Operators of gyms, offices and schools need a keypad cam lock for locker, cabinet and drawer doors, so that users can share lockers without keys to lose. It replaces the keyed cam lock in the door's existing hole. The user enters a code on ten digit keys and two command keys, and lamps show whether it was accepted. The knob is then free for about five seconds, and a quarter turn between firm stops opens the door. Turned back, it must lock by itself.

The lock works indoors at 0 to 40 °C and is wiped with a damp cloth. It runs on two ordinary retail cells, which staff change with the lock on the door. Neither a rap on the case nor a magnet held against it may release it.

| Need | Target or limit |
|---|---|
| Volume | 30,000 a year |
| Existing hole | 19.05 mm round, or double-D 19.3 × 16.1 mm; one further hole up to 4 mm may be drilled |
| Door thickness | 1 to 20 mm |
| Frame's bearing face | 42 mm behind the door's front face, starting 35 mm from the hole's centre |
| Length on the door | at most 165 mm |
| Height on the door | at most 45 mm locked, 55 mm with the knob turned |
| Projection from the door | at most 30 mm |
| Mass | at most 400 g |
| Pull on the locked door | 200 N at the frame |
| Torque on the locked knob | 4 N m |
| Torque to turn the released knob | under 0.3 N m |
| Force to press a key | 1.5 to 7 N |
| Openings from one set of cells | at least 15,000 |

## Design

**Thirty millimetres off the door**

Three loads matter. A pull on the door puts 200 N on the cam's tip, some 40 mm from the axis. A vandal puts 4 N m on the locked knob. The third load is small but constant: the cells. An alkaline AAA holds about 1 Ah, so 15,000 openings leave 3600 / 15,000 = 0.24 A s for each.

The knob has to sit on the existing hole, so the case grows sideways from there. I first try the keys beside the cells. The last key ends 103 mm from the knob's axis and the case reaches 17.5 mm the other way. With a 44.5 mm cell that makes 165 mm before any wall or contact, so the keys go over the cells.

AA cells then fail on depth. Under the keys I need 1.65 mm behind the cell, 1.35 mm in front of it, and 3.5 mm for board and face. With a 14.5 mm cell that is 21 mm, and knob and badge add 10.1 mm: 31.1 mm against a limit of 30. AAA cells bring the face down to 17 mm and the badge's top to 27.1 mm. Two lie side by side in a drawer that slides out at the end, held by one screw on top. The drawer and its end cap are one ABS moulding. Lips keep the cells in, and a finger pushes them out through windows.

From left to right the case holds the knob with its blocking parts, the motor and the cells. It is 147 mm long and 39 mm high. The knob's long arm is 28.3 mm, enough for a good grip; turned down, it makes the height 19.5 + 28.3 = 47.8 mm.

**A catch that a rap cannot lift**

Something must block the knob and let go for five seconds. A plain solenoid held that long could draw only 0.24 / 5 = 48 mA, and its iron armature is just what a magnet moves. A small gear motor needs current only while it moves: two pulses of about 0.3 s, which may average 0.4 A.

The motor could draw a sliding bolt. But a 3 g bolt on a 1.3 N spring moves at 1.3 / 0.003 = 430 m/s², about 44 g, and a rap on a metal case can exceed that. I take a rocker instead, with a tail that balances it on its pivot, so a blow has almost no lever on it. In sintered 316L no magnet draws it.

The rocker's nose stands 2 mm deep in a notch of a steel driver, 10 mm in radius, on the knob's hub. When the knob is forced, the notch's edge meets the nose 9.8 mm out from the axis, measured square to the push. I put the pivot on that line, so the push cannot lift the catch. It is 4000 / 9.8 = 408 N. The pivot is a hardened 3 mm dowel in a boss of the back plate. Taken as a cantilever, the boss sees 408 × 7.35 = 3,000 N mm at its root, or 122 MPa, which die-cast zinc carries with its proof strength of about 250 MPa. The dowel's tip also stands in a socket of the housing, with at most 0.1 mm of play a side.

An acetal eccentric on the motor shaft lifts the rocker's toe by twice its 1.3 mm throw. The rocker swings 18 degrees and its nose clears the driver by about 0.8 mm. Half a turn ends at dead centre against a stop, so the catch stays up without current. When the motor runs back with the knob still open, the nose rides on the driver's rim and drops in when the notch returns.

**From the frame to the door**

The knob's driver turns a zinc spindle through two dogs. The spindle runs in a threaded zinc barrel, 19 mm across and 16 mm over its flats to suit both holes. Bore and shank are die cast with 1 degree of draft; the two cones nest with 0.1 mm of play a side. The spindle's collar takes the door's pull.

The cam is cranked 12.7 mm backward and carries an acetal spacer 41.5 mm from the axis. The spacer's face lies 42.4 mm behind the door's front, 0.4 mm clear of the frame. The cam is weakest at the edge of its square hole: 200 N × 37.9 mm on a section of 8.85 × 2.5 mm gives about 820 MPa. Mild steel would yield, so the cam is C45, hardened to 48 HRC, which yields only above 1,200 MPa. That steel wants an inside bend radius of 1.5 thicknesses, 3.75 mm.

The same pull tilts the cam about the spindle's shoulder, 5.75 mm from the axis, and loads the M4 screw with 200 × 47.25 / 5.75 = 1,640 N. Drawn to 2 N m, the screw clamps with about 2,500 N, so the joint starts out shut. The spindle's zinc threads creep, and a test must show how much clamp remains. A hardened washer on the spindle's square meets two lugs on the barrel's end and limits the turn to 90 degrees.

**Keys, seal and cells**

One embossed polycarbonate film covers the face. Each key's field lies directly over the button of a snap switch. The film takes about 2 N and the switch 1.6 N. Separate moulded keys would travel further, but would leave twelve gaps for water. Three opal lenses are trapped under the same film. An O-ring of 1.5 mm cord is squeezed into a gap of about 1.2 mm round the knob's hub; it keeps dust out, and its friction steadies the open knob.

Each cell meets a sprung steel contact on the board, and a brass bridge in the drawer joins the pair. The battery opening is a way in for a wire, so a bulkhead under the board, a baffle over it and a partition round the gearbox bar the way to the catch.

**Tools for 30,000 a year**

This volume pays for a tool for every shaped piece. Housing, back plate, knob, barrel and spindle are zinc die castings, which ask for draft and cored bosses; threads are cut afterward. Driver and catch are pressed and sintered, so each is one outline with few levels. Cam, stop washer and bridge come from dies, and the contacts from a multi-slide. Drawer, badge, eccentric, lenses and spacer are moulded.

I buy the motor (N20, 3 V, 100 rpm), switches, dowel, O-ring, barrel nut, screws, washers, cells and a label for the door, which isn't in the model yet. The board is 27.6 mm wide, too narrow for the placing line, so it comes four to a panel. With 2 mm slots and two 5 mm edge strips that is 4 × 27.6 + 5 × 2 + 2 × 5 = 130 mm, and the boards are broken out after placing.

**Closing the case blind**

Lenses and film go on the housing, then the knob from the front, and O-ring and driver from behind. The back plate takes dowel, barrel, spindle, motor with eccentric, catch, spring and board. The two halves then close with the dogs out of sight, so the dogs are pointed to find the driver's slots. Four screws from behind hold the case; the door covers them. The loaded drawer follows. On the door come the packing washer, the nut, the rear screw, the stop washer and the cam with its screw.

**Against the brief**

- Volume: met in the choice of processes.
- Holes: both shapes are met as drawn, 19 mm and 16 mm over the flats. The round hole leaves only 0.05 mm for tolerance and plating, so the barrel's drawing must keep the plated thread below 19.05 mm. The further hole takes an M3 screw.
- Door thickness: met from 1 to 20 mm. The nut clamps 2.8 to 22.2 mm, so alone it would miss doors below 2.8 mm; a 2 mm packing washer stays under it and makes the range 1 + 2 = 3 to 20 + 2 = 22 mm. Each thickness needs its own length of rear screw.
- Frame: 0.4 mm clear as drawn, with the whole spacer behind it; the spindle's play can use up all of that, so the spacer must get thinner, and then be tested.
- Length: met, 147 mm.
- Height: met, 39 mm locked and 47.8 mm turned.
- Projection: met, 27.1 mm.
- Mass: estimated at 347 g, to be tested on the scales.
- Door pull and locked torque: the sections above carry them; to be tested. The program's 222 N and 5 N m add a margin.
- Quarter turn: met, by washer cuts of 130 degrees round lugs of 40.
- Released torque: missed when the door leans on the cam with more than about 20 N. That alone adds 20 × 0.2 × 41.5 = 166 N mm to the seal's friction. With the door at rest, to be tested. A label for the door is to come in the box and tell users to push a packed locker shut while they turn the knob, which takes the load off the cam. That doesn't cure the miss, which stays open: either a roller replaces the fixed spacer, or the buyer says what door load counts, and I have no answer yet.
- Key force: 3.6 N, and perhaps 6 N where tolerances leave 0.15 mm between film and button; to be tested.
- Openings: not shown. Driving the motor both ways at 0.4 A would take the whole 0.24 A s and leave nothing for lamps and standby, so it must draw less; the sum has to be worked out with the circuit, then tested.
- Rap, magnet, damp wiping and temperature: to be tested.
- Locking by itself and changing cells on the door: provided for; to be tested.
- Code and lamps: missed so far. The circuit with its LEDs and standby current has to be worked out, and the firmware that checks the code and times the five seconds.

I accept a key travel of only 0.2 mm as the price of a sealed face. If a user leans on the knob while the motor starts, the catch is pinched and the controller must back off and retry; controller, LEDs and firmware are still to be designed, and the model lacks them. The drawer's tool shut-offs and sharp inside corners, the lens's small gate and the walls beside two case screws need a review with the toolmakers.

design.py (build123d, millimetres) builds the pieces and their assembly, and ends with product, the parts list, where each made piece names the folder of its shop programs. Its other words: bodies: what moves as one, the first standing still; joins: how the copies of a body hold; joints: a tree, each at 0 in the pose drawn; after: joints that move first; holds_by: the pair that keeps a setting, or hand, or load; stops: copies that meet at the end of a range; followers: pushed along until they touch; springs: their two ends; cables: drawn only; order: each copy with the way it comes from, and how far; show: about six seconds of the product at work; stands: false if it is held, hung or bolted down; mounted: what a wall, door or bench holds; carries: the load of its use; yearly: how many are made in a year; spec: the ratings, loads, sizes and flows of such a product; aside: pushed off its place meanwhile. Part 1 of 2:

FILE: design.py
"""Electronic keypad cam lock. The pieces are laid out on the door: the origin is on the knob's axis
in the door's face, x runs toward the battery end, y up, and z out toward the user."""
from functools import cache
from math import radians, tan

from build123d import *


# Case
DEPTH, PARTING, WALL = 17, 12.5, 1.5
DRAFT, CORE_DRAFT, ROOT_R = 1, 1.5, 0.3
LEFT, STEP_X, SEAM_X, RIGHT = -17.5, 26, 119.5, 129.5
NOSE_HALF, BODY_HALF, BODY_LEAN = 17.4, 19.5, 10
END_R, NOSE_R, CAP_R = 72, 6.5, 8.5  # both ends are bowed
FACE_HALF, BEVEL = 15.2, 4.3
TONGUE_X, TONGUE_HALF = 122.2, 14.2  # the face reaches into the cap
ROOM_LEFT, ROOM_HALF, ROOM_R = -15.9, 15.8, 5
CEILING = DEPTH - WALL
GAP = 0.15
CAP_SCREW_X, CAP_SCREW_Y, CAP_SCREW_Z = 116, 17.7, 7
CAP_THREAD, CAP_SCREW_L = (2, 0.4), 5  # the screw is threaded in the housing, and its tip pins the drawer
PAD_TOP, SINK_D = 3, 5.6  # screw pads of the back plate
CASE_SCREWS = [(-11, 11.6, 135), (-11, -11.6, 225), (62, 12, 90), (62, -12, 270)]  # x, y, way to the wall
MOUNT_AT, MOUNT_R = (111, -14.9), 2.6  # rear mounting screw
CASE_THREAD, MOUNT_THREAD = (2.5, 0.45, 6), (3, 0.5, 7.2)  # size, pitch, depth
PANEL = 19  # the door as drawn; the nut clamps 2.8 to 22.2 with its packing, and each door has a rear screw of its own length
BULKHEAD_X, BAFFLE_X = 61.1, 80  # bar the battery opening under the board and over it
PARTITION = 29.4, 31.9  # a wall of both halves round the gearbox shuts the catch off from cells and key windows

# Keypad
FILM, RECESS, FILM_HOLE, FILM_R = 0.254, 0.3, 12.2, 1.2  # stock 10 mil film; its 0.05 adhesive stops 1 short of each key
FILM_LEFT, FILM_RIGHT, FILM_HALF = -10.7, 120, 13
KEY, KEY_PITCH, KEY_X, KEY_CLIP = 10, 12, 38, 3.6
KEY_RIM, KEY_FIELD, KEY_SLOPE = 0.4, RECESS, 55  # the embossed field lies on the switch's button
KEY_WINDOW = 7.6
KEYS = [(KEY_X + KEY_PITCH * column, row * KEY_PITCH / 2) for row in (1, -1) for column in range(6)]
LAMPS = [(110.7, 6.6), (112, 0), (110.7, -6.6)]
LAMP_D = 3
LENS_D, LENS_T, LENS_SEAT = 4.2, 1.1, 0.5  # trapped between a conical seat and the overlay
BOARD_T, BOARD_TOP = 1, 14.5
BOARD_LEFT, BOARD_STEP, BOARD_RIGHT, BOARD_HALF = 32.4, 106.5, 115.5, 13.8
BOARD_Z = BOARD_TOP - BOARD_T
RAIL_Y, RAILS = 12.9, [(35, 57), (67, 106)]  # ribs that carry the board and guide the drawer
POSTS, POST_D, POST_NOTCH = [(x, s * BOARD_HALF) for x in (38, 103) for s in (1, -1)], 2.8, 2.4  # locate the board on its rails
CUSHION = 15, 3, 1.5  # foam, squeezed by a third: four keep the board on its rails, one the motor on its bed
CUSHION_X, CUSHION_Y = (45, 92), 11.6
MOTOR_PADS = [(56, 10.6), (56, 8.4)]  # on the board's back, out of reach of the key windows
SWITCH_H, SWITCH_TRAVEL = 2.5, 0.2

# Knob
KNOB_Z, KNOB_H, KNOB_CROWN = DEPTH + 0.6, 8.6, 220
KNOB_LEFT, KNOB_RIGHT = -12.3, 28.3
KNOB_SIDE = [(KNOB_RIGHT, 0, 20), (KNOB_RIGHT - 0.7, 7.4, 4), (13.5, 5.3, 50), (-2, 7, 60), (KNOB_LEFT + 0.6, 6.6, 3), (KNOB_LEFT, 0, 25)]  # x, y, radius
BADGE_X, BADGE_A, BADGE_B = 5.6, 14, 4.2
BADGE_Z = KNOB_Z + KNOB_H - 0.9
HUB_D, SEAL_D, SEAL_DEPTH = 10, 12.2, 2
KNOB_CORE_H, WELL_D, WELL_Z = 6, 6.2, 16  # cored from behind and under the badge
SQUARE = 7  # drive squares of knob and spindle

# Blocking mechanism
DRIVER_R, DRIVER_Z, DRIVER_T, DRIVER_WEB = 10, 6.2, 5, 1.5
DRIVER_TOP = DRIVER_Z + DRIVER_T
PLAY = 0.1  # running and slip fits
BEARING_Z, DRIVER_HOLE = DRIVER_TOP + GAP, 3.4
NOTCH_ANGLE, NOTCH_R, NOTCH_W, NOSE_W = -60, 7.6, 5.6, 4  # the nose drops in within 4.7 degrees of home; the stop holds home to 3.9
DOG_R, DOG_T, DOG_W, DOG_H = 6.7, 2.7, 4, 4.5  # the dogs' slots are closed, so the rim is whole for either hand of turning
PIVOT = tuple(Vector(9.8, 10.7).rotate(Axis.Z, NOTCH_ANGLE))[:2]  # in line with the push of the notch's mouth
PIN_D, PIN_L, PIN_HOLE = 3, 14, 2.98  # pressed flush with the back
CATCH_Z, CATCH_T, TOE_X, TOE_R, CATCH_SWING = 6.5, 4.5, 23.2, 1.6, 18
TAIL_X, TAIL_Y = 20, 8.3  # the tail balances the catch on its pivot, so that a blow doesn't turn it
MOTOR_X, MOTOR_Y, MOTOR_Z = 29.7, -2, 7.5
MOTOR_W, MOTOR_H, GEARBOX_L, CAN_L = 12, 10, 9, 15
SHAFT_D, SHAFT_FLAT, SHAFT_L = 3, 2.5, 10
THROW, LOBE_R, LOBE_FROM, LUG_W, LUG_L = 1.3, 4, 4.7, 2.4, 3
SPRING_FOOT, SPRING_Y, SPRING_D, SPRING_WIRE, SPRING_L = 11.8, -11.2, 4, 0.35, 7.2
SPRING_Z = CATCH_Z + PLAY + CATCH_T / 2

# Barrel: for a 19.05 round hole or a 19.3 x 16.1 double-D hole
BARREL_D, BARREL_FLATS, BARREL_L, BARREL_PITCH = 19, 16, 30.2, 1
FLANGE_D, FLANGE_TOP, BORE_D = 22, 3.8, 12.9
NUT_AF, NUT_T = 22, 3
PACKING = 20, 28, 2  # bore, outside and thickness of the washer under the nut, which brings a 1 mm door within the nut's reach
STOP_LUGS, STOP_ARC, TURN = (70, 250), 40, 90
WASHER_R, WASHER_CUT_R, WASHER_T = 8.8, 6.6, 1.5
WASHER_Z = -BARREL_L - 2 * PLAY - WASHER_T
COLLAR_D, COLLAR_Z, SPINDLE_CORE, SPINDLE_FLOOR = 19.4, FLANGE_TOP + PLAY, 8, -22

# Cam
CAM_W, CAM_T = 16, 2.5
CAM_BEND = 1.5 * CAM_T  # the least for C45; mild steel would bend tighter, but not hold the door's pull
CAM_HEEL, CAM_KNEE, CAM_CRANK, CAM_REACH = 8, 18.5, 12.7, 47
CAM_TIP_R, CAM_CLIP = 9.4, 5
CAM_Z = WASHER_Z - CAM_T
SPINDLE_END = CAM_Z + 0.3  # the screw clamps the cam, not the spindle's end
CAM_PATH = [(-CAM_HEEL, 0), (CAM_KNEE, 0), (CAM_KNEE, -CAM_CRANK), (CAM_REACH, -CAM_CRANK)]
SPACER_Y, SPACER_D, SPACER_T, SPACER_HOLE = 41.5, 10, 2.2, 4
SPACER_STEM, SPACER_SLOT, SPACER_LEG, SPACER_BARB = CAM_T + 1.8, 2.2, 2.6, 0.3  # split snap stem

# Battery drawer for two AAA (IEC LR03) cells, up to 10.5 across and 43.3 to 44.5 long
CELL_D, CELL_L, CELL_Y, CELL_Z = 10.3, 44.3, 5.3, 6.9
TRAY_X, TRAY_HALF, TRAY_WALL, TRAY_BACK, TRAY_FRONT = 72.6, 11.8, 1.1, 1.7, 13.3
TRAY_INNER = TRAY_HALF - TRAY_WALL
LIP_X, LIP_Y, LIP_Z, LIP_L = 96, 8.9, 3, 12  # the first cell rolls under its lip, and the second snaps 0.5 past the other
CAP_X = SEAM_X + GAP
STRIP_T, BRIDGE_BEND = 0.3, 0.6
BRIDGE_W, BRIDGE_H, BRIDGE_HOOK, DIMPLE_D, DIMPLE = 17, 7, 6, 2.5, 0.5
BRIDGE_PATH = [(-STRIP_T / 2, CELL_Z + BRIDGE_H / 2), (-STRIP_T / 2, 1.9), (WALL + STRIP_T / 2, 1.9), (WALL + STRIP_T / 2, 9)]
BRIDGE_FREE = 4  # degrees that the hook is bent past square, so that it grips the drawer's end wall
CELL_END = CAP_X - STRIP_T - DIMPLE
CONTACT_X, CONTACT_W, CONTACT_T, CONTACT_BEND, CONTACT_BACK = 70, 5, 0.2, 1, -5  # its knee bears on the board
CONTACT_FREE = 14, -9  # degrees at knee and heel: it presses with 2 N on the shortest cell and 5 N on the longest
CONTACT_PATH = [(0, BOARD_TOP + 0.3), (0, 11.4), (CONTACT_BACK, 14.15), (CONTACT_BACK, 2.8), (2.5, 2.8), (4.9, 6.6), (3.3, 9)]
LEG_W, LEG_HOLE = 1, 1.2  # two solder legs a contact
LEG_Y = (CONTACT_W - LEG_W) / 2

BASE = Align.CENTER, Align.CENTER, Align.MIN
HANG = Align.CENTER, Align.CENTER, Align.MAX


def level(z):
    return Plane.XY.offset(z)


def outline(left, right, half, corner):
    """An oblong with bowed ends and round corners."""
    bow = half**2 / (2 * END_R)
    with BuildSketch() as sketch:
        with BuildLine():
            Line((left + bow, -half), (right - bow, -half))
            ThreePointArc((right - bow, -half), (right, 0), (right - bow, half))
            Line((right - bow, half), (left + bow, half))
            ThreePointArc((left + bow, half), (left, 0), (left + bow, -half))
        make_face()
        fillet(sketch.vertices(), corner)
    return sketch.sketch


def rib(x0, x1, y0, y1, start, end, draft=CORE_DRAFT):
    """A drafted rib on the given root."""
    with BuildPart() as part:
        with BuildSketch(level(start)), Locations(((x0 + x1) / 2, (y0 + y1) / 2)):
            Rectangle(abs(x1 - x0), abs(y1 - y0))
        extrude(amount=end - start, taper=draft)
    return part.part


def peg(at, d, start, end, draft=CORE_DRAFT):
    """A drafted boss or core pin, d across at its root."""
    with BuildPart() as part:
        with Locations(Plane((*at, start), z_dir=(0, 0, end - start))):
            Cone(d / 2, d / 2 - abs(end - start) * tan(radians(draft)), abs(end - start), align=BASE)
    return part.part


def tapped(at, z, thread):
    """A blind tapped hole that rises from z, with its tap drill's point."""
    d, pitch, depth = thread
    r, floor = (d - pitch) / 2, depth + 2 * pitch
    with BuildPart() as hole:
        with BuildSketch(Plane.XZ):
            Polygon((0, 0), (d / 2, 0), (d / 2, depth), (r, depth), (r, floor), (0, floor + 0.6 * r), align=None)
        revolve(axis=Axis.Z)
    return Pos(*at, z) * hole.part


def strip(path, thickness, radius):
    """The side view of a bent strip, from its centre line."""
    with BuildSketch() as sketch:
        with BuildLine():
            FilletPolyline(*path, radius=radius + thickness / 2)
        trace(line_width=thickness)
    return sketch.sketch


@cache
def bevel(inset=0):
    """What lies under the face and its 45 degree bevel."""
    with BuildPart() as part:
        with BuildSketch(level(-1)):
            add(outline(LEFT + BEVEL, RIGHT - BEVEL, FACE_HALF, 2.5))
            offset(amount=DEPTH + 1 - 1.4 * inset)
        extrude(amount=DEPTH + 1 - inset, taper=45)
        fillet(part.faces().sort_by(Axis.Z)[-1].edges(), 1.5)
    return part.part


@cache
def skin():
    """The outside of housing and cap: a slim nose, and a taller body that leans in toward the door."""
    with BuildPart() as part:
        with BuildSketch(level(PARTING)) as nose:
            add(outline(LEFT, STEP_X + 20, NOSE_HALF, NOSE_R))
        with BuildSketch(level(PARTING)) as body:
            add(outline(0, RIGHT, BODY_HALF, CAP_R))
            Rectangle(2 * STEP_X, 4 * BODY_HALF, mode=Mode.SUBTRACT)
            chamfer(body.vertices().group_by(Axis.X)[0], 4)
        for plan, lean in (nose, DRAFT), (body, BODY_LEAN):
            extrude(plan.sketch, DEPTH, taper=DRAFT)
            extrude(plan.sketch, -PARTING, taper=lean)
        add(bevel(), mode=Mode.INTERSECT)
    return part.part


def housing_room():
    with BuildPart() as part:
        with BuildSketch():
            add(outline(ROOM_LEFT, RIGHT + 10, ROOM_HALF, ROOM_R))
        extrude(amount=DEPTH, taper=CORE_DRAFT)
        add(bevel(WALL), mode=Mode.INTERSECT)
    return part.part


def seam(gap, side):
    """What lies beyond the seam between housing and cap, on the cap's side (1) or the housing's (-1)."""
    x, slope = SEAM_X + gap, side * tan(radians(0.8))
    with BuildPart() as part:
        with BuildSketch(Plane.XZ):
            Polygon((x - slope * PARTING, 0), (x, PARTING), (x - slope * PARTING, 2 * PARTING), (x + side * 200, 2 * PARTING), (x + side * 200, 0), align=None)
        extrude(amount=2 * BODY_HALF, both=True)
        with BuildSketch(level(CEILING - gap)):
            add(outline(STEP_X, TONGUE_X + gap, TONGUE_HALF + gap, 2))
        extrude(amount=2 * WALL, mode=Mode.SUBTRACT if side > 0 else Mode.ADD)
    return part.part


def cap_screw_seat():
    with BuildPart() as part:
        with Locations(Plane((CAP_SCREW_X, CAP_SCREW_Y, CAP_SCREW_Z), z_dir=(0, 1, 0))):
            Cylinder(4.5 / 2, 30, align=BASE)
    return part.part


def cap_screw_hole(d, depth):
    with BuildPart() as part:
        with Locations(Plane((CAP_SCREW_X, CAP_SCREW_Y, CAP_SCREW_Z), z_dir=(0, 1, 0))):
            Cylinder(d / 2, depth, align=HANG)
    return part.part


def lens_body(play=0):
    with BuildPart() as part:
        Cylinder((LENS_D + play) / 2, LENS_T + play, align=HANG)
        chamfer(part.faces().sort_by(Axis.Z)[0].edges(), LENS_SEAT + play)
    return part.part


def make_housing():
    with BuildPart() as inside:
        add(housing_room())
        for (x, y, way), z in *[(screw, PAD_TOP) for screw in CASE_SCREWS], ((*PIVOT, 170), BEARING_Z):
            with BuildSketch(level(z)), Locations(Location((x, y), way)):
                SlotCenterPoint((3, 0), (0, 0), 5.6)
            extrude(amount=DEPTH, taper=-CORE_DRAFT, mode=Mode.SUBTRACT)
        with BuildSketch(), Locations(Location(MOUNT_AT, 270)):
            SlotCenterPoint((3, 0), (0, 0), 2 * MOUNT_R)
        extrude(amount=DEPTH, taper=-DRAFT, mode=Mode.SUBTRACT)
        add([
            peg((0, 0), 16, CEILING, BEARING_Z),  # knob bearing
            *[rib(x0, x1, s * (BOARD_HALF - 0.5), s * ROOM_HALF, CEILING, BOARD_TOP + 2 * GAP) for x0, x1 in RAILS for s in (1, -1)],
        ], mode=Mode.SUBTRACT)
        fillet([edge for root in inside.faces().sort_by(Axis.Z)[-1].inner_wires() for edge in root.edges()], ROOT_R)
        wall = ROOM_HALF + 1
        add([
            rib(-1.1, 1.1, -wall, wall, CEILING, BEARING_Z + 0.3),  # ties the bearing to both walls
            rib(PIVOT[0] - 1.1, PIVOT[0] + 1.1, -wall, PIVOT[1], CEILING, BEARING_Z + 0.3),  # ties the pivot, and keeps the spring in
            rib(*PARTITION, -wall, wall, CEILING, MOTOR_Z + MOTOR_H / 2 + GAP),
            rib(BAFFLE_X - 1, BAFFLE_X + 1, -wall, wall, CEILING, BOARD_TOP + 2 * GAP),
        ], mode=Mode.SUBTRACT)
    with BuildPart() as housing:
        add(skin())
        add(seam(0, 1), mode=Mode.SUBTRACT)
        add(inside.part, mode=Mode.SUBTRACT)
        roots = housing.edges().filter_by(Axis.Y).filter_by_position(Axis.Z, CEILING - PLAY, CEILING + PLAY)
        fillet(roots.filter_by_position(Axis.X, PARTITION[0] - PLAY, PARTITION[1] + PLAY), ROOT_R)
        with BuildSketch(level(DEPTH)):
            add(outline(FILM_LEFT - 0.1, FILM_RIGHT + 0.1, FILM_HALF + 0.1, FILM_R + 0.1))
        extrude(amount=-RECESS, mode=Mode.SUBTRACT)
        with BuildSketch(level(DEPTH)), Locations(KEYS):  # windows for the switches, and seats for the lenses
            RectangleRounded(KEY_WINDOW, KEY_WINDOW, 2.5)
        extrude(amount=-WALL, taper=3, mode=Mode.SUBTRACT)
        with Locations([(*at, DEPTH - RECESS) for at in LAMPS]):
            add(lens_body(PLAY), mode=Mode.SUBTRACT)
        # knob bore, seal seat, pivot socket and threads
        Cylinder(HUB_D / 2, DEPTH, align=BASE, mode=Mode.SUBTRACT)
        add([peg((0, 0), SEAL_D, BEARING_Z, BEARING_Z + SEAL_DEPTH, DRAFT), peg((0, 0), SEAL_D + 0.6, BEARING_Z, BEARING_Z + 1, 25)], mode=Mode.SUBTRACT)
        add([peg(PIVOT, PIN_D + 2 * PLAY, BEARING_Z, PIN_L + 0.5, DRAFT), peg(PIVOT, PIN_D + 1, BEARING_Z, BEARING_Z + 1, 40)], mode=Mode.SUBTRACT)
        add([tapped((x, y), PAD_TOP, CASE_THREAD) for x, y, _ in CASE_SCREWS], mode=Mode.SUBTRACT)
        add(tapped(MOUNT_AT, 0, MOUNT_THREAD), mode=Mode.SUBTRACT)
        add([cap_screw_seat(), cap_screw_hole(CAP_THREAD[0], CAP_SCREW_L)], mode=Mode.SUBTRACT)
    return housing.part


def double_d(play=0):
    with BuildSketch() as sketch:
        Circle((BARREL_D + play) / 2)
        Rectangle(BARREL_FLATS + play, 2 * BARREL_D, mode=Mode.INTERSECT)
    return sketch.sketch


def make_back_plate():
    seat, keeper, back = SPRING_FOOT + SPRING_L, MOTOR_X - SHAFT_L - 0.4, MOTOR_X + GEARBOX_L + CAN_L
    low = CATCH_Z - 0.6  # what the catch swings over
    with BuildPart() as plate:
        with BuildSketch():
            add(outline(ROOM_LEFT + GAP, RIGHT + 10, ROOM_HALF - GAP, ROOM_R - GAP))
            with Locations((SEAM_X - 0.3, 0)):
                Rectangle(40, 40, align=(Align.MIN, Align.CENTER), mode=Mode.SUBTRACT)
            with Locations(Location(MOUNT_AT, 270)):
                SlotCenterPoint((3, 0), (0, 0), 2 * MOUNT_R + 0.4, mode=Mode.SUBTRACT)
            add(double_d(0.2), mode=Mode.SUBTRACT)
        extrude(amount=WALL)
        chamfer(plate.edges().group_by(Axis.X)[-1].sort_by(Axis.Z)[-1], 1)  # ramp for the drawer
        add([peg((x, y), 6.4, WALL, PAD_TOP, 10) for x, y, _ in CASE_SCREWS])
        add([rib(x0, x1, s * (RAIL_Y - 0.85), s * (RAIL_Y + 1), WALL, BOARD_Z) for x0, x1 in RAILS for s in (1, -1)])
        add([peg(at, POST_D, WALL, BOARD_TOP) for at in POSTS])
        chamfer(plate.edges().group_by(Axis.Z)[-1], 0.3)
        add(rib(BULKHEAD_X - 0.9, BULKHEAD_X + 0.9, -8.9, 8.9, WALL, BOARD_Z - 0.3))
        add(peg(PIVOT, 6.4, WALL, CATCH_Z))
        # spring seat with its cheeks and bed
        add(rib(seat - 1.3, seat + 1.8, SPRING_Y - 3.6, SPRING_Y + 3.6, WALL, DRIVER_TOP - 0.2, DRAFT))
        add(rib(seat - 4, seat + 0.05, SPRING_Y - 2.3, SPRING_Y + 2.3, DRIVER_TOP, CATCH_Z, DRAFT), mode=Mode.SUBTRACT)
        add(rib(SPRING_FOOT + 2, seat, SPRING_Y - 1.1, SPRING_Y + 1.1, WALL, low))
        # motor cradle: bed, rear post, a post that keeps the eccentric on its shaft, cheeks, and two front posts that stop its lug
        add(rib(MOTOR_X, back, MOTOR_Y - 2.5, MOTOR_Y + 2.5, WALL, MOTOR_Z - MOTOR_H / 2))
        add(rib(back + 1.2, back + 3.2, MOTOR_Y - 2.2, MOTOR_Y + 2.2, WALL, MOTOR_Z + 1))
        add(rib(keeper - 2.4, keeper, MOTOR_Y - 2.2, MOTOR_Y + 2.2, WALL, low, DRAFT))
        for s in 1, -1:
            add(rib(MOTOR_X - 1, MOTOR_X + GEARBOX_L + 6, MOTOR_Y + s * (MOTOR_W + PLAY) / 2, MOTOR_Y + s * (MOTOR_W / 2 + 1.8), WALL, MOTOR_Z + 1))
            add(rib(MOTOR_X - 3.8, MOTOR_X, MOTOR_Y + s * 3.2, MOTOR_Y + s * (MOTOR_W / 2 + 1), WALL, MOTOR_Z - LUG_W / 2))
        floor = plate.faces().filter_by(Plane.XY).group_by(Axis.Z)[1].sort_by(SortBy.AREA)[-1]
        fillet([edge for root in floor.inner_wires() if root.center().length > DRIVER_R for edge in root.edges()], ROOT_R)
        add([rib(*PARTITION, MOTOR_Y + s * (MOTOR_W + PLAY) / 2, s * (ROOM_HALF - 0.35), WALL, MOTOR_Z + MOTOR_H / 2, DRAFT) for s in (1, -1)])
        with Locations(PIVOT):
            Cylinder(PIN_HOLE / 2, DEPTH, align=BASE, mode=Mode.SUBTRACT)
        with Locations([Plane((x, y, 0), z_dir=(0, 0, -1)) for x, y, _ in CASE_SCREWS]):
            CounterSinkHole(2.9 / 2, SINK_D / 2, PAD_TOP, 90)
    return plate.part


@cache
def key_relief(z):
    """The embossed keys on a surface at z: digits with a raised rim, command keys as plain pillows."""
    with BuildPart() as keys:
        for x, y in KEYS:
            column = (x - KEY_X) // KEY_PITCH
            with BuildSketch(level(z)) as key:
                with Locations((x, y)):
                    Rectangle(KEY, KEY)
                if column in (0, 4):
                    chamfer(key.vertices().sort_by(Axis((0, 0, 0), (column - 2, y / 3, 0)))[-1], KEY_CLIP)
                fillet(key.vertices(), 1.6)
            extrude(amount=KEY_RIM if column < 5 else KEY_FIELD, taper=KEY_SLOPE)
            if column < 5:
                with BuildSketch(level(z + KEY_RIM)):
                    add(key.sketch_local)
                    offset(amount=-1.15)
                extrude(amount=KEY_FIELD - KEY_RIM, taper=KEY_SLOPE, mode=Mode.SUBTRACT)
    return keys.part

def make_overlay():
    with BuildPart() as overlay:
        with BuildSketch():
            add(outline(FILM_LEFT, FILM_RIGHT, FILM_HALF, FILM_R))
            Circle(FILM_HOLE / 2, mode=Mode.SUBTRACT)
            with Locations(LAMPS):
                Circle(LAMP_D / 2, mode=Mode.SUBTRACT)
        extrude(amount=FILM)
        add(key_relief(FILM))
        add(key_relief(0), mode=Mode.SUBTRACT)
    return overlay.part


def make_cushion():
    with BuildPart() as cushion:
        with BuildSketch():
            RectangleRounded(*CUSHION[:2], 0.5)
        extrude(amount=CUSHION[2])
    return cushion.part


def make_lens():
    with BuildPart() as lens:
        add(lens_body())
        Cylinder(LAMP_D / 2 - 0.1, RECESS, align=BASE)
    return lens.part

def make_knob():
    with BuildPart() as knob:
        with BuildSketch(level(KNOB_Z)) as plan:
            corners = KNOB_SIDE + [(x, -y, r) for x, y, r in KNOB_SIDE[-2:0:-1]]
            Polygon(*[(x, y) for x, y, _ in corners], align=None)
            for x, y, r in corners:
                fillet(plan.vertices().sort_by_distance((x, y))[0], r)
        with BuildSketch(level(KNOB_Z + KNOB_H + 1)):
            add(plan.sketch_local)
            offset(amount=-0.5)
        loft(ruled=True)
        with Locations((BADGE_X, 0, KNOB_Z + KNOB_H - KNOB_CROWN)):
            Cylinder(KNOB_CROWN, 30, rotation=(90, 0, 0), mode=Mode.INTERSECT)
        fillet(knob.faces().sort_by(Axis.Z)[-1].edges(), 1.1)
        with BuildSketch(level(BADGE_Z)), Locations((BADGE_X, 0)):
            Ellipse(BADGE_A + 0.1, BADGE_B + 0.1)
        extrude(amount=2, mode=Mode.SUBTRACT)
        # pockets in the underside
        for x0, x1 in (KNOB_LEFT + 2.2, -6.6), (6.6, KNOB_RIGHT - 2.6):
            with BuildSketch(level(KNOB_Z)), Locations(((x0 + x1) / 2, 0)):
                RectangleRounded(x1 - x0, 7.2, 1.5)
            extrude(amount=KNOB_CORE_H, taper=3, mode=Mode.SUBTRACT)
            fillet(knob.faces(Select.LAST).sort_by(Axis.Z)[-1].edges(), 0.6)
        # collar, hub, drive square and M3 thread
        add(peg((0, 0), HUB_D + 1.8, KNOB_Z, DEPTH - RECESS + PLAY))
        add(peg((0, 0), HUB_D - GAP, DEPTH - RECESS + PLAY, BEARING_Z, 0.7))
        chamfer(knob.faces().sort_by(Axis.Z)[0].edges(), 0.2)  # leads the O-ring on
        with BuildSketch(level(BEARING_Z)):
            RectangleRounded(SQUARE, SQUARE, 0.8)
        extrude(amount=DRIVER_Z + DRIVER_WEB - BEARING_Z, taper=DRAFT)
        add(peg((0, 0), WELL_D, BADGE_Z, WELL_Z, 2), mode=Mode.SUBTRACT)
        Cylinder(3 / 2, DEPTH, align=BASE, mode=Mode.SUBTRACT)
    return knob.part


def make_badge():
    with BuildPart() as badge:
        for z, inset in (0, 0), (0.9, 0.05), (1.4, 0.5), (1.7, 1.6), (1.8, 3):
            with BuildSketch(level(z)):
                Ellipse(BADGE_A - 1.5 * inset, BADGE_B - inset)
        loft(ruled=True)
    return badge.part


def make_driver():
    with BuildPart() as driver:
        with BuildSketch():
            Circle(DRIVER_R)
            Circle(DRIVER_HOLE / 2, mode=Mode.SUBTRACT)
            with PolarLocations(NOTCH_R + 3, 1, NOTCH_ANGLE):
                RectangleRounded(6, NOTCH_W, 0.3, mode=Mode.SUBTRACT)
            with PolarLocations(DOG_R, 2):
                RectangleRounded(DOG_T + 2 * GAP, DOG_W + 2 * GAP, 0.3, mode=Mode.SUBTRACT)
        extrude(amount=DRIVER_T)
        with BuildSketch(level(DRIVER_WEB)):
            RectangleRounded(SQUARE + GAP, SQUARE + GAP, 0.6)
        extrude(amount=DRIVER_T, mode=Mode.SUBTRACT)
    return driver.part


def make_catch():
    """A rocker: nose and spring seat on one side of the pivot, toe and counterweight on the other."""
    tip, toe_y, cheek = NOTCH_R + 0.2, MOTOR_Y - THROW + LOBE_R + TOE_R, SPRING_FOOT + 1.2
    neck, end = MOTOR_X - SHAFT_L - 0.9, TOE_X + TOE_R
    nose = (8.2, 7.5), (DRIVER_R + 0.3, NOSE_W / 2), (tip, NOSE_W / 2), (tip, -NOSE_W / 2), (11.5, -NOSE_W / 2)
    seat = (SPRING_FOOT, -3.5), (cheek, -3.5), (cheek, -2.3), (SPRING_FOOT, -2.3), (SPRING_FOOT, 2.3), (cheek + 0.6, 2.3)
    tail = (PIVOT[0] + 2, PIVOT[1] - 1.5), (neck, PIVOT[1] - 1), (neck, toe_y + 0.5), (end, toe_y + 0.5), (end, TAIL_Y), (TAIL_X, TAIL_Y), (PIVOT[0] - 1, PIVOT[1] + 2)
    with BuildPart() as catch:
        with BuildSketch() as plan:
            with Locations((-PIVOT[0], -PIVOT[1])):
                Polygon(*[Vector(p).rotate(Axis.Z, NOTCH_ANGLE) for p in nose], *[(x, SPRING_Y + y) for x, y in seat], *tail, align=None)
                fillet(plan.vertices(), 0.3)
                with Locations((TOE_X, toe_y)):
                    SlotCenterPoint((0, 0.5), (0, 0), 2 * TOE_R)
            Circle(3.3)
            Circle((PIN_D + PLAY) / 2, mode=Mode.SUBTRACT)
        extrude(amount=CATCH_T / 2, both=True)
    return catch.part


def make_eccentric():
    with BuildPart() as eccentric:
        with BuildSketch(level(LOBE_FROM)):
            Circle(2.7)
            with Locations((0, 3)):
                RectangleRounded(LUG_W, 6, 0.5)
        extrude(amount=-LUG_L)
        with BuildSketch(level(LOBE_FROM)), Locations((0, THROW)):
            Circle(LOBE_R)
        extrude(amount=SHAFT_L - LOBE_FROM, taper=0.5)
        add(peg((0, 3.1), 1.8, SHAFT_L, LOBE_FROM + 1.2, 1), mode=Mode.SUBTRACT)
        with BuildSketch():
            Circle(SHAFT_D / 2 - 0.03)
            with Locations((0, SHAFT_FLAT - SHAFT_D / 2)):
                Rectangle(SHAFT_D, SHAFT_D, align=(Align.CENTER, Align.MIN), mode=Mode.SUBTRACT)
        extrude(amount=SHAFT_L, mode=Mode.SUBTRACT)
    return eccentric.part


def make_spring():
    with BuildPart() as spring:
        Cylinder(SPRING_D / 2, SPRING_L, align=BASE)
        Cylinder(SPRING_D / 2 - SPRING_WIRE, SPRING_L, align=BASE, mode=Mode.SUBTRACT)
    return spring.part


def sector(inner, outer, start, arc):
    with BuildSketch() as sketch:
        with BuildLine():
            bow = CenterArc((0, 0), outer, start, arc)
            Polyline(bow @ 0, (0, 0), bow @ 1)
        make_face()
        Circle(inner, mode=Mode.SUBTRACT)
    return sketch.sketch


def barrel_blank(shank):
    """The barrel, with the given solid as its shank before the flats are taken off."""
    with BuildPart() as barrel:
        add(shank)
        add(rib(-BARREL_FLATS / 2, BARREL_FLATS / 2, -BARREL_D, BARREL_D, WALL, -BARREL_L, 0.6), mode=Mode.INTERSECT)
        add(peg((0, 0), FLANGE_D, WALL, FLANGE_TOP))
        add(peg((0, 0), BORE_D, FLANGE_TOP, -BARREL_L, DRAFT), mode=Mode.SUBTRACT)
        chamfer(barrel.faces().sort_by(Axis.Z)[-1].inner_wires()[0].edges(), 0.5)
        with BuildSketch(level(-BARREL_L)):  # stop lugs
            add([sector(WASHER_CUT_R + 0.3, WASHER_R - 0.1, start, STOP_ARC) for start in STOP_LUGS])
        extrude(amount=GAP - WASHER_T)
    return barrel.part


def make_barrel():
    with BuildPart() as shank:
        with Locations((0, 0, WALL)):
            Cylinder(BARREL_D / 2, WALL + BARREL_L, align=HANG)
        chamfer(shank.faces().sort_by(Axis.Z)[0].edges(), 0.7)
    return barrel_blank(shank.part)


def make_spindle():
    top = DRIVER_Z - 2 * GAP
    with BuildPart() as spindle:
        add(peg((0, 0), COLLAR_D, COLLAR_Z, top))
        with BuildSketch(level(top)), PolarLocations(DOG_R, 2):
            Rectangle(DOG_T, DOG_W)
        extrude(amount=DOG_H, taper=DRAFT)
        chamfer(spindle.edges().group_by(Axis.Z)[-1], 0.9)  # points, which find the driver's slots as the case is shut
        add(peg((0, 0), BORE_D - 2 * PLAY, COLLAR_Z, WASHER_Z + WASHER_T, DRAFT))
        fillet(spindle.faces().filter_by(Plane.XY).sort_by(Axis.Z)[1].inner_wires()[0].edges(), 0.5)
        with BuildSketch(level(WASHER_Z + WASHER_T)):
            RectangleRounded(SQUARE, SQUARE, 0.8)
        extrude(amount=SPINDLE_END - WASHER_Z - WASHER_T, taper=DRAFT)
        add(peg((0, 0), SPINDLE_CORE, top, SPINDLE_FLOOR, 1.2), mode=Mode.SUBTRACT)
        Cylinder(4 / 2, -CAM_Z, align=HANG, mode=Mode.SUBTRACT)  # M4
    return spindle.part


def make_stop_washer():
    with BuildPart() as washer:
        with BuildSketch():
            Circle(WASHER_R)
            add([sector(WASHER_CUT_R, 2 * WASHER_R, start, STOP_ARC + TURN) for start in STOP_LUGS], mode=Mode.SUBTRACT)
            RectangleRounded(SQUARE + GAP, SQUARE + GAP, 0.75, mode=Mode.SUBTRACT)
        extrude(amount=WASHER_T)
    return washer.part


def cam_plan(reach):
    """The cam's outline and holes, with its tip at reach."""
    with BuildSketch() as plan:
        with BuildLine():
            half, shoulder = CAM_W / 2, reach - CAM_TIP_R + (CAM_TIP_R**2 - CAM_W**2 / 4) ** 0.5
            Polyline((half, shoulder), (half, CAM_CLIP - CAM_HEEL), (half - CAM_CLIP, -CAM_HEEL), (0, -CAM_HEEL))
            mirror(about=Plane.YZ)
            ThreePointArc((half, shoulder), (0, reach), (-half, shoulder))
        make_face()
        fillet(plan.vertices().filter_by(lambda v: abs(v.X) > 1), 1.5)
        RectangleRounded(SQUARE + GAP, SQUARE + GAP, 0.75, mode=Mode.SUBTRACT)
        with Locations((0, reach - CAM_REACH + SPACER_Y)):
            Circle(SPACER_HOLE / 2, mode=Mode.SUBTRACT)
    return plan.sketch


def make_cam():
    with BuildPart() as cam:
        with BuildSketch(Plane.YZ), Locations((0, CAM_T / 2)):
            add(strip(CAM_PATH, CAM_T, CAM_BEND))
        extrude(amount=CAM_W, both=True)
        with BuildSketch():
            add(cam_plan(CAM_REACH))
        extrude(amount=2 * CAM_CRANK, both=True, mode=Mode.INTERSECT)
    return cam.part


def make_spacer():
    r, stem, barb = SPACER_D / 2, SPACER_HOLE / 2 - 0.05, SPACER_HOLE / 2 + SPACER_BARB
    with BuildPart() as spacer:
        with BuildSketch(Plane.XZ):  # two barbed legs
            Polygon((0, 0), (0, -SPACER_STEM), (stem - 0.1, -SPACER_STEM), (barb, -CAM_T - 0.4), (barb, -CAM_T), (stem, -CAM_T), (stem, 0), align=None)
        revolve(axis=Axis.Z)
        Box(SPACER_D, SPACER_LEG, SPACER_STEM, align=HANG, mode=Mode.INTERSECT)
        Box(SPACER_SLOT, SPACER_D, SPACER_STEM, align=HANG, mode=Mode.SUBTRACT)
        with BuildSketch(Plane.XZ) as head:
            Polygon((0, 0), (r, 0), (r - 0.05, SPACER_T), (r - 1.3, SPACER_T), (r - 1.6, SPACER_T - 0.3), (1, SPACER_T - 0.3), (0.7, SPACER_T - 0.7), (0, SPACER_T - 0.7), align=None)
            fillet(head.vertices().group_by(Axis.Y)[-1].sort_by(Axis.X)[-1], 0.6)
        revolve(axis=Axis.Z)
    return spacer.part


def cap_room():
    with BuildPart() as part:
        with BuildSketch():
            add(outline(STEP_X, RIGHT - 3.8, ROOM_HALF - 0.2, CAP_R - 4))
            Rectangle(2 * (CAP_X + WALL + 0.08), 4 * BODY_HALF, mode=Mode.SUBTRACT)
        extrude(amount=CEILING - GAP - 1.8, taper=0.5)
    return part.part


def lug_core():
    return rib(CAP_SCREW_X - 1.1, CAP_SCREW_X + 1.1, TRAY_HALF + 0.1, ROOM_HALF - 1.6, PARTING, CAP_SCREW_Z + 2.3, 1)


def lip_windows():
    """The lips are moulded through these, and a finger pushes the cells out through them."""
    with BuildPart() as part:
        with BuildSketch(Plane.YZ.offset(LIP_X)):
            Polygon((LIP_Y, LIP_Z), (TRAY_INNER, LIP_Z + 1.6), (TRAY_INNER + 0.1, TRAY_FRONT), (1.5, TRAY_FRONT), (2, TRAY_FRONT - 2), align=None)
            mirror(about=Plane.YZ)
        extrude(amount=LIP_L / 2, both=True)
    return part.part


def make_drawer():
    with BuildPart() as drawer:
        add(skin())
        add(seam(GAP, -1), mode=Mode.SUBTRACT)
        # tray with the lug for its screw
        with BuildSketch(level(PARTING)) as plan:
            with Locations((TRAY_X, 0)):
                Rectangle(CAP_X + 1 - TRAY_X, 2 * TRAY_HALF, align=(Align.MIN, Align.CENTER))
            chamfer(plan.vertices().group_by(Axis.X)[0], 1)
        extrude(amount=TRAY_FRONT - PARTING)
        chamfer(drawer.edges().group_by(Axis.X)[0].sort_by(Axis.Z)[-1], 0.5)
        extrude(plan.sketch, TRAY_BACK - PARTING, taper=0.5)
        add(rib(CAP_SCREW_X - 2.2, CAP_SCREW_X + 2.2, TRAY_INNER + 0.1, ROOM_HALF - 0.5, PARTING, CAP_SCREW_Z - 2.4, 0.5))
        add(lug_core(), mode=Mode.SUBTRACT)
        add(rib(TRAY_X + 1.5, CAP_X - 0.01, -TRAY_INNER, TRAY_INNER, TRAY_BACK, TRAY_FRONT - TRAY_WALL, 0.5), mode=Mode.SUBTRACT)
        add(rib(TRAY_X + 4, CAP_X - 4, -0.6, 0.6, TRAY_FRONT - TRAY_WALL, CELL_Z + 2.8, 1))
        add([rib(TRAY_X - 1, TRAY_X + 3, s * CELL_Y - 3.3, s * CELL_Y + 3.3, TRAY_BACK, TRAY_FRONT - TRAY_WALL, 1) for s in (1, -1)], mode=Mode.SUBTRACT)
        with BuildSketch(Plane.YZ.offset(LIP_X)):  # lips that keep the cells in
            Polygon((LIP_Y, LIP_Z), (LIP_Y, LIP_Z - 0.3), (LIP_Y + 1, TRAY_BACK), (TRAY_INNER, TRAY_BACK), (TRAY_INNER, LIP_Z + 1.6), align=None)
            mirror(about=Plane.YZ)
        extrude(amount=LIP_L / 2, both=True)
        add([lip_windows(), cap_room()], mode=Mode.SUBTRACT)
        add(rib(CAP_X - 1, CAP_X + 3, -BRIDGE_HOOK / 2 - 0.2, BRIDGE_HOOK / 2 + 0.2, 0, BRIDGE_PATH[1][1] + STRIP_T / 2 + BRIDGE_BEND), mode=Mode.SUBTRACT)
        add(cap_screw_hole(CAP_THREAD[0] + 2 * GAP, CAP_SCREW_L + 0.8), mode=Mode.SUBTRACT)
    return drawer.part


def make_contact():
    with BuildPart() as contact:
        with BuildSketch(Plane.XZ):
            add(strip(CONTACT_PATH, CONTACT_T, CONTACT_BEND))
        extrude(amount=CONTACT_W / 2, both=True)
        with Locations((0, 0, BOARD_Z)):
            Box(1, CONTACT_W - 2 * LEG_W, 3, align=BASE, mode=Mode.SUBTRACT)
    return contact.part


def make_bridge():
    with BuildPart() as bridge:
        with BuildSketch(Plane.XZ):
            add(strip(BRIDGE_PATH, STRIP_T, BRIDGE_BEND))
        extrude(amount=BRIDGE_HOOK / 2, both=True)
        with BuildSketch(Plane.YZ), Locations((0, CELL_Z)):
            Rectangle(BRIDGE_W, BRIDGE_H)
        extrude(amount=-STRIP_T)
        for x, mode in (-STRIP_T, Mode.ADD), (0, Mode.SUBTRACT):
            with Locations([Plane((x, s * CELL_Y, CELL_Z), z_dir=(-1, 0, 0)) for s in (1, -1)]):
                Cone(DIMPLE_D / 2 + DIMPLE, DIMPLE_D / 2, DIMPLE, align=BASE, mode=mode)
    return bridge.part


def board_plan():
    with BuildSketch() as plan:
        for right, half in (BOARD_STEP, BOARD_HALF), (BOARD_RIGHT, 10.5):
            with Locations((BOARD_LEFT, 0)):
                Rectangle(right - BOARD_LEFT, 2 * half, align=(Align.MIN, Align.CENTER))
        with Locations([(x, y * 1.15) for x, y, _ in CASE_SCREWS[2:]]):
            RectangleRounded(7.4, 10.2, 2, mode=Mode.SUBTRACT)
        fillet(plan.vertices().filter_by(lambda v: abs(v.X - BOARD_STEP) < 1 and abs(v.Y) < 11), 1)
        with Locations(POSTS):
            Circle(POST_NOTCH / 2, mode=Mode.SUBTRACT)
    return plan.sketch


def make_board():
    with BuildPart() as board:
        with BuildSketch():
            add(board_plan())
            with Locations([(CONTACT_X, s * CELL_Y) for s in (1, -1)]), GridLocations(0, 2 * LEG_Y, 1, 2):
                Circle(LEG_HOLE / 2, mode=Mode.SUBTRACT)
        extrude(amount=BOARD_T)
    return board.part




def make_switch():
    with BuildPart() as switch:
        Box(4.2, 3.2, 1.8, align=BASE)
        with GridLocations(4.2, 2.15, 2, 2):
            Box(0.5, 0.55, 0.3, align=BASE)
        with Locations((0, 0, 1)):
            Cylinder(1.3, 1, align=BASE, mode=Mode.SUBTRACT)
    return switch.part


def make_button():
    with BuildPart() as button:
        with Locations((0, 0, SWITCH_H)):
            Cylinder(1.25, 1.5 - SWITCH_TRAVEL, align=HANG)
    return button.part


def make_motor():
    with BuildPart() as motor:
        with Locations((0, 0, 0), (0, 0, 1.5 - GEARBOX_L)):
            Box(MOTOR_W, MOTOR_H, 1.5, align=HANG)
        with Locations((4.9, -3.9), (-4.9, 3.9)):
            Cylinder(1, GEARBOX_L, align=HANG)
        Cylinder(2, 0.8, align=BASE)
        Cylinder(SHAFT_D / 2 + 0.03, 4, mode=Mode.SUBTRACT)
        with BuildSketch(level(-GEARBOX_L)):
            Circle(MOTOR_W / 2)
            Rectangle(MOTOR_W + 1, MOTOR_H, mode=Mode.INTERSECT)
        extrude(amount=-CAN_L)
        with Locations((0, 0, -GEARBOX_L - CAN_L)):
            Cylinder(2.5, 1, align=HANG)
            with GridLocations(8, 0, 2, 1):
                Box(0.4, 1.8, 3, align=HANG)
    return motor.part


def make_motor_shaft():
    with BuildPart() as shaft:
        with Locations((0, 0, -4.5)):
            Cylinder(SHAFT_D / 2, SHAFT_L + 4.5, align=BASE)
            Cylinder(3.5, 2.8, align=BASE)
        with Locations((0, SHAFT_FLAT - SHAFT_D / 2, 1)):
            Box(SHAFT_D, SHAFT_D, SHAFT_L, align=(Align.CENTER, Align.MIN, Align.MIN), mode=Mode.SUBTRACT)
    return shaft.part


def make_cell():
    with BuildPart() as cell:
        Cylinder(CELL_D / 2, CELL_L - 1.2, align=BASE)
        chamfer(cell.edges().filter_by(GeomType.CIRCLE), 0.4)
        Cylinder(3.7 / 2, CELL_L, align=BASE)
    return cell.part


def make_nut():
    with BuildPart() as nut:
        with BuildSketch(Plane.XZ):
            Polygon((BARREL_D / 2, 0), (0.58 * NUT_AF, 0), (0.58 * NUT_AF, NUT_T - 1.1), (0.49 * NUT_AF, NUT_T), (BARREL_D / 2, NUT_T), align=None)
        revolve(axis=Axis.Z)
        with BuildSketch():
            RegularPolygon(NUT_AF / 2, 6, major_radius=False)
        extrude(amount=NUT_T, mode=Mode.INTERSECT)
    return nut.part


def make_screw(d, length, head, high=None):
    """A cross-recessed pan head screw; without a head height, a countersunk socket screw."""
    with BuildPart() as screw:
        Cylinder(d / 2, length, align=HANG)
        if high:
            Cylinder(head / 2, high, align=BASE)
            fillet(screw.faces().sort_by(Axis.Z)[-1].edges(), high * 0.55)
            with BuildSketch(level(high)):
                Rectangle(d, d / 4)
                Rectangle(d / 4, d)
        else:
            Cone(d / 2, head / 2, (head - d) / 2, align=HANG)
            with BuildSketch():
                RegularPolygon(0.3 * d, 6, major_radius=False)
        extrude(amount=-0.45 * d, mode=Mode.SUBTRACT)
    return screw.part


def make_button_screw(d, length, head, high):
    with BuildPart() as screw:
        Cylinder(d / 2, length, align=HANG)
        Cylinder(head / 2, high, align=BASE)
        fillet(screw.faces().sort_by(Axis.Z)[-1].edges(), high - 0.2)
        with BuildSketch(level(high)):
            RegularPolygon(2.5 / 2, 6, major_radius=False)
        extrude(amount=-1.8, mode=Mode.SUBTRACT)
    return screw.part


def make_washer(bore, outside, thickness):
    with BuildPart() as washer:
        Cylinder(outside / 2, thickness, align=BASE)
        Cylinder(bore / 2, thickness, align=BASE, mode=Mode.SUBTRACT)
    return washer.part


def make_pin():
    with BuildPart() as pin:
        Cylinder(PIN_D / 2, PIN_L, align=BASE)
        chamfer(pin.edges().filter_by(GeomType.CIRCLE), 0.2)
    return pin.part


def make_o_ring():
    with BuildPart() as ring:
        Torus((9.5 + 1.5) / 2, 1.5 / 2)
    return ring.part


AXIS_Z = BODY_HALF
DOOR = Location((0, 0, AXIS_Z), (90, 0, 0))

def at(x, y, z, z_dir=(0, 0, 1), x_dir=(1, 0, 0)):
    """A place on the door."""
    return DOOR * Plane((x, y, z), x_dir, z_dir).location


def point(x, y, z):
    return [x, -z, y + AXIS_Z]


CUSHIONS = [*[(x, s * CUSHION_Y, BOARD_TOP) for x in CUSHION_X for s in (1, -1)], (CUSHION_X[0], MOTOR_Y, MOTOR_Z + MOTOR_H / 2)]
BACK, RIGHTWARD, LEFTWARD, UP = (0, 0, -1), (1, 0, 0), (-1, 0, 0), (0, 1, 0)

if __name__ == "__main__":
    lens, switch, button, contact, cell, case_screw = make_lens(), make_switch(), make_button(), make_contact(), make_cell(), make_screw(2.5, 8, 5.6)
    cushion = make_cushion()
    assembly = Compound(children=[
        DOOR * make_housing(),  # Housing-1
        DOOR * make_back_plate(),  # Back plate-1
        *[at(x, y, 0, BACK) * case_screw for x, y, _ in CASE_SCREWS],  # Case screw
        at(0, 0, DEPTH - RECESS) * make_overlay(),  # Keypad overlay-1
        *[at(x, y, DEPTH - RECESS) * lens for x, y in LAMPS],  # Lamp lens
        at(0, 0, BOARD_Z) * make_board(),  # Circuit board-1
        *[at(x, y, BOARD_TOP) * switch for x, y in KEYS],  # Key switch
        *[at(x, y, BOARD_TOP) * button for x, y in KEYS],  # Switch button
        *[at(CONTACT_X, s * CELL_Y, 0) * contact for s in (1, -1)],  # Battery contact
        *[at(*place) * cushion for place in CUSHIONS],  # Cushion
        DOOR * make_knob(),  # Knob-1
        at(BADGE_X, 0, BADGE_Z) * make_badge(),  # Badge-1
        at(0, 0, BEARING_Z + SEAL_DEPTH / 2) * make_o_ring(),  # O-ring-1
        at(0, 0, DRIVER_Z) * make_driver(),  # Driver-1
        at(0, 0, DRIVER_Z, BACK) * make_washer(3.6, 6.2, 0.8),  # Knob lock washer-1
        at(0, 0, DRIVER_Z - 0.8, BACK) * make_screw(3, 8, 5.6, 2.4),  # Knob screw-1
        at(*PIVOT, 0) * make_pin(),  # Pivot pin-1
        at(*PIVOT, SPRING_Z) * make_catch(),  # Catch-1
        at(SPRING_FOOT, SPRING_Y, SPRING_Z, RIGHTWARD, UP) * make_spring(),  # Catch spring-1
        at(MOTOR_X, MOTOR_Y, MOTOR_Z, LEFTWARD, UP) * make_motor(),  # Gear motor-1
        at(MOTOR_X, MOTOR_Y, MOTOR_Z, LEFTWARD, BACK) * make_motor_shaft(),  # Motor shaft-1
        at(MOTOR_X, MOTOR_Y, MOTOR_Z, LEFTWARD, BACK) * make_eccentric(),  # Eccentric-1
        DOOR * make_barrel(),  # Barrel-1
        at(0, 0, -PANEL, BACK) * make_washer(*PACKING),  # Packing washer-1
        at(0, 0, -PANEL - PACKING[2], BACK) * make_nut(),  # Barrel nut-1
        at(*MOUNT_AT, -PANEL, BACK) * make_screw(3, 25, 5.6, 2.4),  # Mounting screw-1
        DOOR * make_spindle(),  # Spindle-1
        at(0, 0, WASHER_Z) * make_stop_washer(),  # Stop washer-1
        at(0, 0, CAM_Z) * make_cam(),  # Cam-1
        at(0, SPACER_Y, WASHER_Z - CAM_CRANK) * make_spacer(),  # Cam spacer-1
        at(0, 0, CAM_Z, BACK) * make_washer(4.3, 12, 1),  # Cam washer-1
        at(0, 0, CAM_Z - 1, BACK) * make_washer(4.6, 7.6, 0.9),  # Spring washer-1
        at(0, 0, CAM_Z - 1.9, BACK) * make_button_screw(4, 12, 7.6, 2.2),  # Cam screw-1
        DOOR * make_drawer(),  # Battery drawer-1
        at(CAP_X, 0, 0) * make_bridge(),  # Bridge contact-1
        at(CELL_END, CELL_Y, CELL_Z, LEFTWARD, UP) * cell,  # Cell-1
        at(CELL_END - CELL_L, -CELL_Y, CELL_Z, RIGHTWARD, UP) * cell,  # Cell-2
        at(CAP_SCREW_X, CAP_SCREW_Y, CAP_SCREW_Z, UP) * make_screw(CAP_THREAD[0], CAP_SCREW_L, 4, 1.6),  # Drawer screw-1
    ])


def made(folder, material, finish, **more):
    return {"folder": folder, "material": material, "finish": finish, **more}


def copies(name, count):
    return [f"{name}-{n + 1}" for n in range(count)]


SATIN = "nickel"
MOTOR = "micro metal gear motor N20, 3 V, 100 rpm"
SWITCH = "tactile switch 4.2 x 3.2 x 2.5, surface mount, 1.6 N, travel 0.2"
FRONT, REAR = [0, -1, 0], [0, 1, 0]
CODE = [1, 9, 4, 8, 12]  # four digits and Enter

product = {
    "name": "Electronic keypad cam lock",
    "yearly": 30000,
    "pieces": {  # "zinc" is the die-casting alloy ZP5, and "sintered steel" a copper steel such as FC-0208
        "Housing": made("housing", "zinc", SATIN),
        "Back plate": made("back_plate", "zinc", "zinc"),
        "Keypad overlay": made("overlay", "PC", "#a9b5bb plastic", flexible=True),
        "Lamp lens": made("lens", "PC", "white plastic"),
        "Circuit board": made("board", "FR4", "green plastic"),
        "Battery contact": made("contact", "stainless spring steel 301", "nickel", flexible=True),
        "Cushion": made("cushion", "foam", "black foam"),  # self-adhesive microcellular urethane
        "Knob": made("knob", "zinc", SATIN),
        "Badge": made("badge", "ABS", "black plastic"),
        "Driver": made("driver", "sintered steel", "blackened steel"),
        "Catch": made("catch", "sintered stainless steel", "stainless steel"),  # 316L, which no magnet draws
        "Catch spring": made("spring", "stainless steel 304", "stainless steel"),
        "Eccentric": made("eccentric", "acetal (POM)", "white plastic"),
        "Barrel": made("barrel", "zinc", "nickel"),
        "Spindle": made("spindle", "zinc", "zinc"),
        "Stop washer": made("stop_washer", "steel C45", "zinc steel"),
        "Cam": made("cam", "steel C45", SATIN),
        "Cam spacer": made("spacer", "acetal (POM)", "black plastic"),
        "Battery drawer": made("drawer", "ABS", "black plastic"),
        "Bridge contact": made("bridge", "brass C260", "nickel", flexible=True),
        "Gear motor": {"bought": MOTOR, "material": "steel", "finish": "zinc steel", "grams": 8.5},
        "Motor shaft": {"bought": MOTOR, "material": "steel", "finish": "steel", "grams": 1.5},
        "Key switch": {"bought": SWITCH, "material": "pa6", "finish": "black plastic", "grams": 0.06},
        "Switch button": {"bought": SWITCH, "material": "pom", "finish": "grey plastic", "grams": 0.01},
        "Barrel nut": {"bought": "thin panel nut M19x1, hexagon 22, 3 thick, brass", "material": "brass", "finish": "nickel", "grams": 3.8,
                       "threads": [{"male": False, "d": BARREL_D, "pitch": BARREL_PITCH, "from": [0, 0, 0], "to": [0, 0, NUT_T]}]},
        "Packing washer": {"bought": "shim washer 20 x 28 x 2, steel", "material": "steel", "finish": "steel", "grams": 4.7},
        "Spring washer": {"bought": "spring lock washer M4, DIN 127 B, 4.1 x 7.6 x 0.9", "material": "zinc steel", "finish": "zinc steel", "grams": 0.2},
        "Knob lock washer": {"bought": "spring lock washer M3, DIN 127 B, 3.1 x 6.2 x 0.8", "material": "zinc steel", "finish": "zinc steel", "grams": 0.1},
        "Cell": {"bought": "CELL AAA"},  # alkaline
        "O-ring": {"bought": "ORING 9.5x1.5", "material": "rubber NBR"},
        "Pivot pin": {"bought": "hardened dowel pin 3 m6 x 14, steel, ISO 8734", "material": "hardened steel, 60 HRC", "finish": "ground steel", "grams": 0.78},
        "Case screw": {"bought": "ISO10642 M2.5x8"},
        "Knob screw": {"bought": "ISO7045 M3x8"},
        "Mounting screw": {"bought": "ISO7045 M3x25"},
        "Cam screw": {"bought": "ISO7380 M4x12", "finish": "zinc steel"},  # class 10.9, drawn to 2 N m
        "Cam washer": {"bought": "large or penny washer ISO7093 M4, 12 x 1, zinc steel", "material": "zinc steel", "finish": "zinc steel", "grams": 0.8},
        "Drawer screw": {"bought": "ISO7045 M2x5", "finish": "blackened steel"},
    },
    "bodies": {
        "case": ["Housing-1"],
        "knob": ["Knob-1", "Badge-1", "Driver-1", "Knob lock washer-1", "Knob screw-1", "Spindle-1", "Stop washer-1", "Cam-1", "Cam spacer-1", "Cam washer-1", "Spring washer-1", "Cam screw-1"],
        "catch": ["Catch-1"],
        "eccentric": ["Motor shaft-1", "Eccentric-1"],
        **{f"key {n + 1}": [name] for n, name in enumerate(copies("Switch button", len(KEYS)))},
    },
    "joins": [
        ["Keypad overlay-1", "Housing-1", "glue"],
        ["Badge-1", "Knob-1", "glue"],
        ["Pivot pin-1", "Back plate-1", "press"],
        ["Eccentric-1", "Motor shaft-1", "press"],  # with the shaft's inner end supported; the flat drives it, and a post keeps it on
        ["Cam spacer-1", "Cam-1", "snap"],
        ["Bridge contact-1", "Battery drawer-1", "clamp"],
        ["Cell-1", "Battery drawer-1", "snap"],
        *[[name, "Circuit board-1", "glue"] for name in copies("Cushion", 4)],
        ["Cushion-5", "Gear motor-1", "glue"],
        *[[name, "Keypad overlay-1", "glue"] for name in copies("Lamp lens", len(LAMPS))],
        *[[name, "Circuit board-1", "solder"] for name in copies("Key switch", len(KEYS)) + copies("Battery contact", 2)],
    ],
    "joints": [
        {"name": "motor", "type": "hinge", "on": "case", "moves": "eccentric", "at": point(MOTOR_X, MOTOR_Y, MOTOR_Z), "axis": [-1, 0, 0], "range": [0, 180]},
        {"name": "catch", "type": "hinge", "on": "case", "moves": "catch", "at": point(*PIVOT, SPRING_Z), "axis": FRONT, "range": [0, CATCH_SWING]},
        {"name": "knob", "type": "hinge", "on": "case", "moves": "knob", "at": point(0, 0, 0), "axis": REAR, "range": [0, TURN], "after": {"motor": 180},
         "holds_by": ["O-ring-1", "Knob-1"]},  # when open; when locked, the catch holds it
        *[{"name": f"key {n + 1}", "type": "slide", "on": "case", "moves": f"key {n + 1}", "at": point(x, y, DEPTH), "axis": REAR, "range": [0, SWITCH_TRAVEL]}
          for n, (x, y) in enumerate(KEYS)],
    ],
    "stops": [
        *[{"joint": "knob", "at": angle, "between": ["Stop washer-1", "Barrel-1"]} for angle in (0, TURN)],
        *[{"joint": "motor", "at": angle, "between": ["Eccentric-1", "Back plate-1"]} for angle in (0, 180)],
    ],
    "followers": [{"joint": "catch", "between": ["Catch-1", "Eccentric-1"], "toward": -1}],
    "springs": [{"copy": "Catch spring-1", "from": ["catch", point(SPRING_FOOT, SPRING_Y, SPRING_Z)], "to": ["case", point(SPRING_FOOT + SPRING_L, SPRING_Y, SPRING_Z)]}],
    "cables": [{"d": 0.8, "finish": colour, "through": [
        ["case", point(MOTOR_X + GEARBOX_L + CAN_L + 3, MOTOR_Y + side, MOTOR_Z), [1, 0, 0]],
        ["case", point(58.6 - side / 8, 6, 10 + side / 8), [0, 0, 1]],
        ["case", point(*pad, BOARD_Z), FRONT]]}
        for colour, side, pad in zip(("red plastic", "black plastic"), (-4, 4), MOTOR_PADS)],
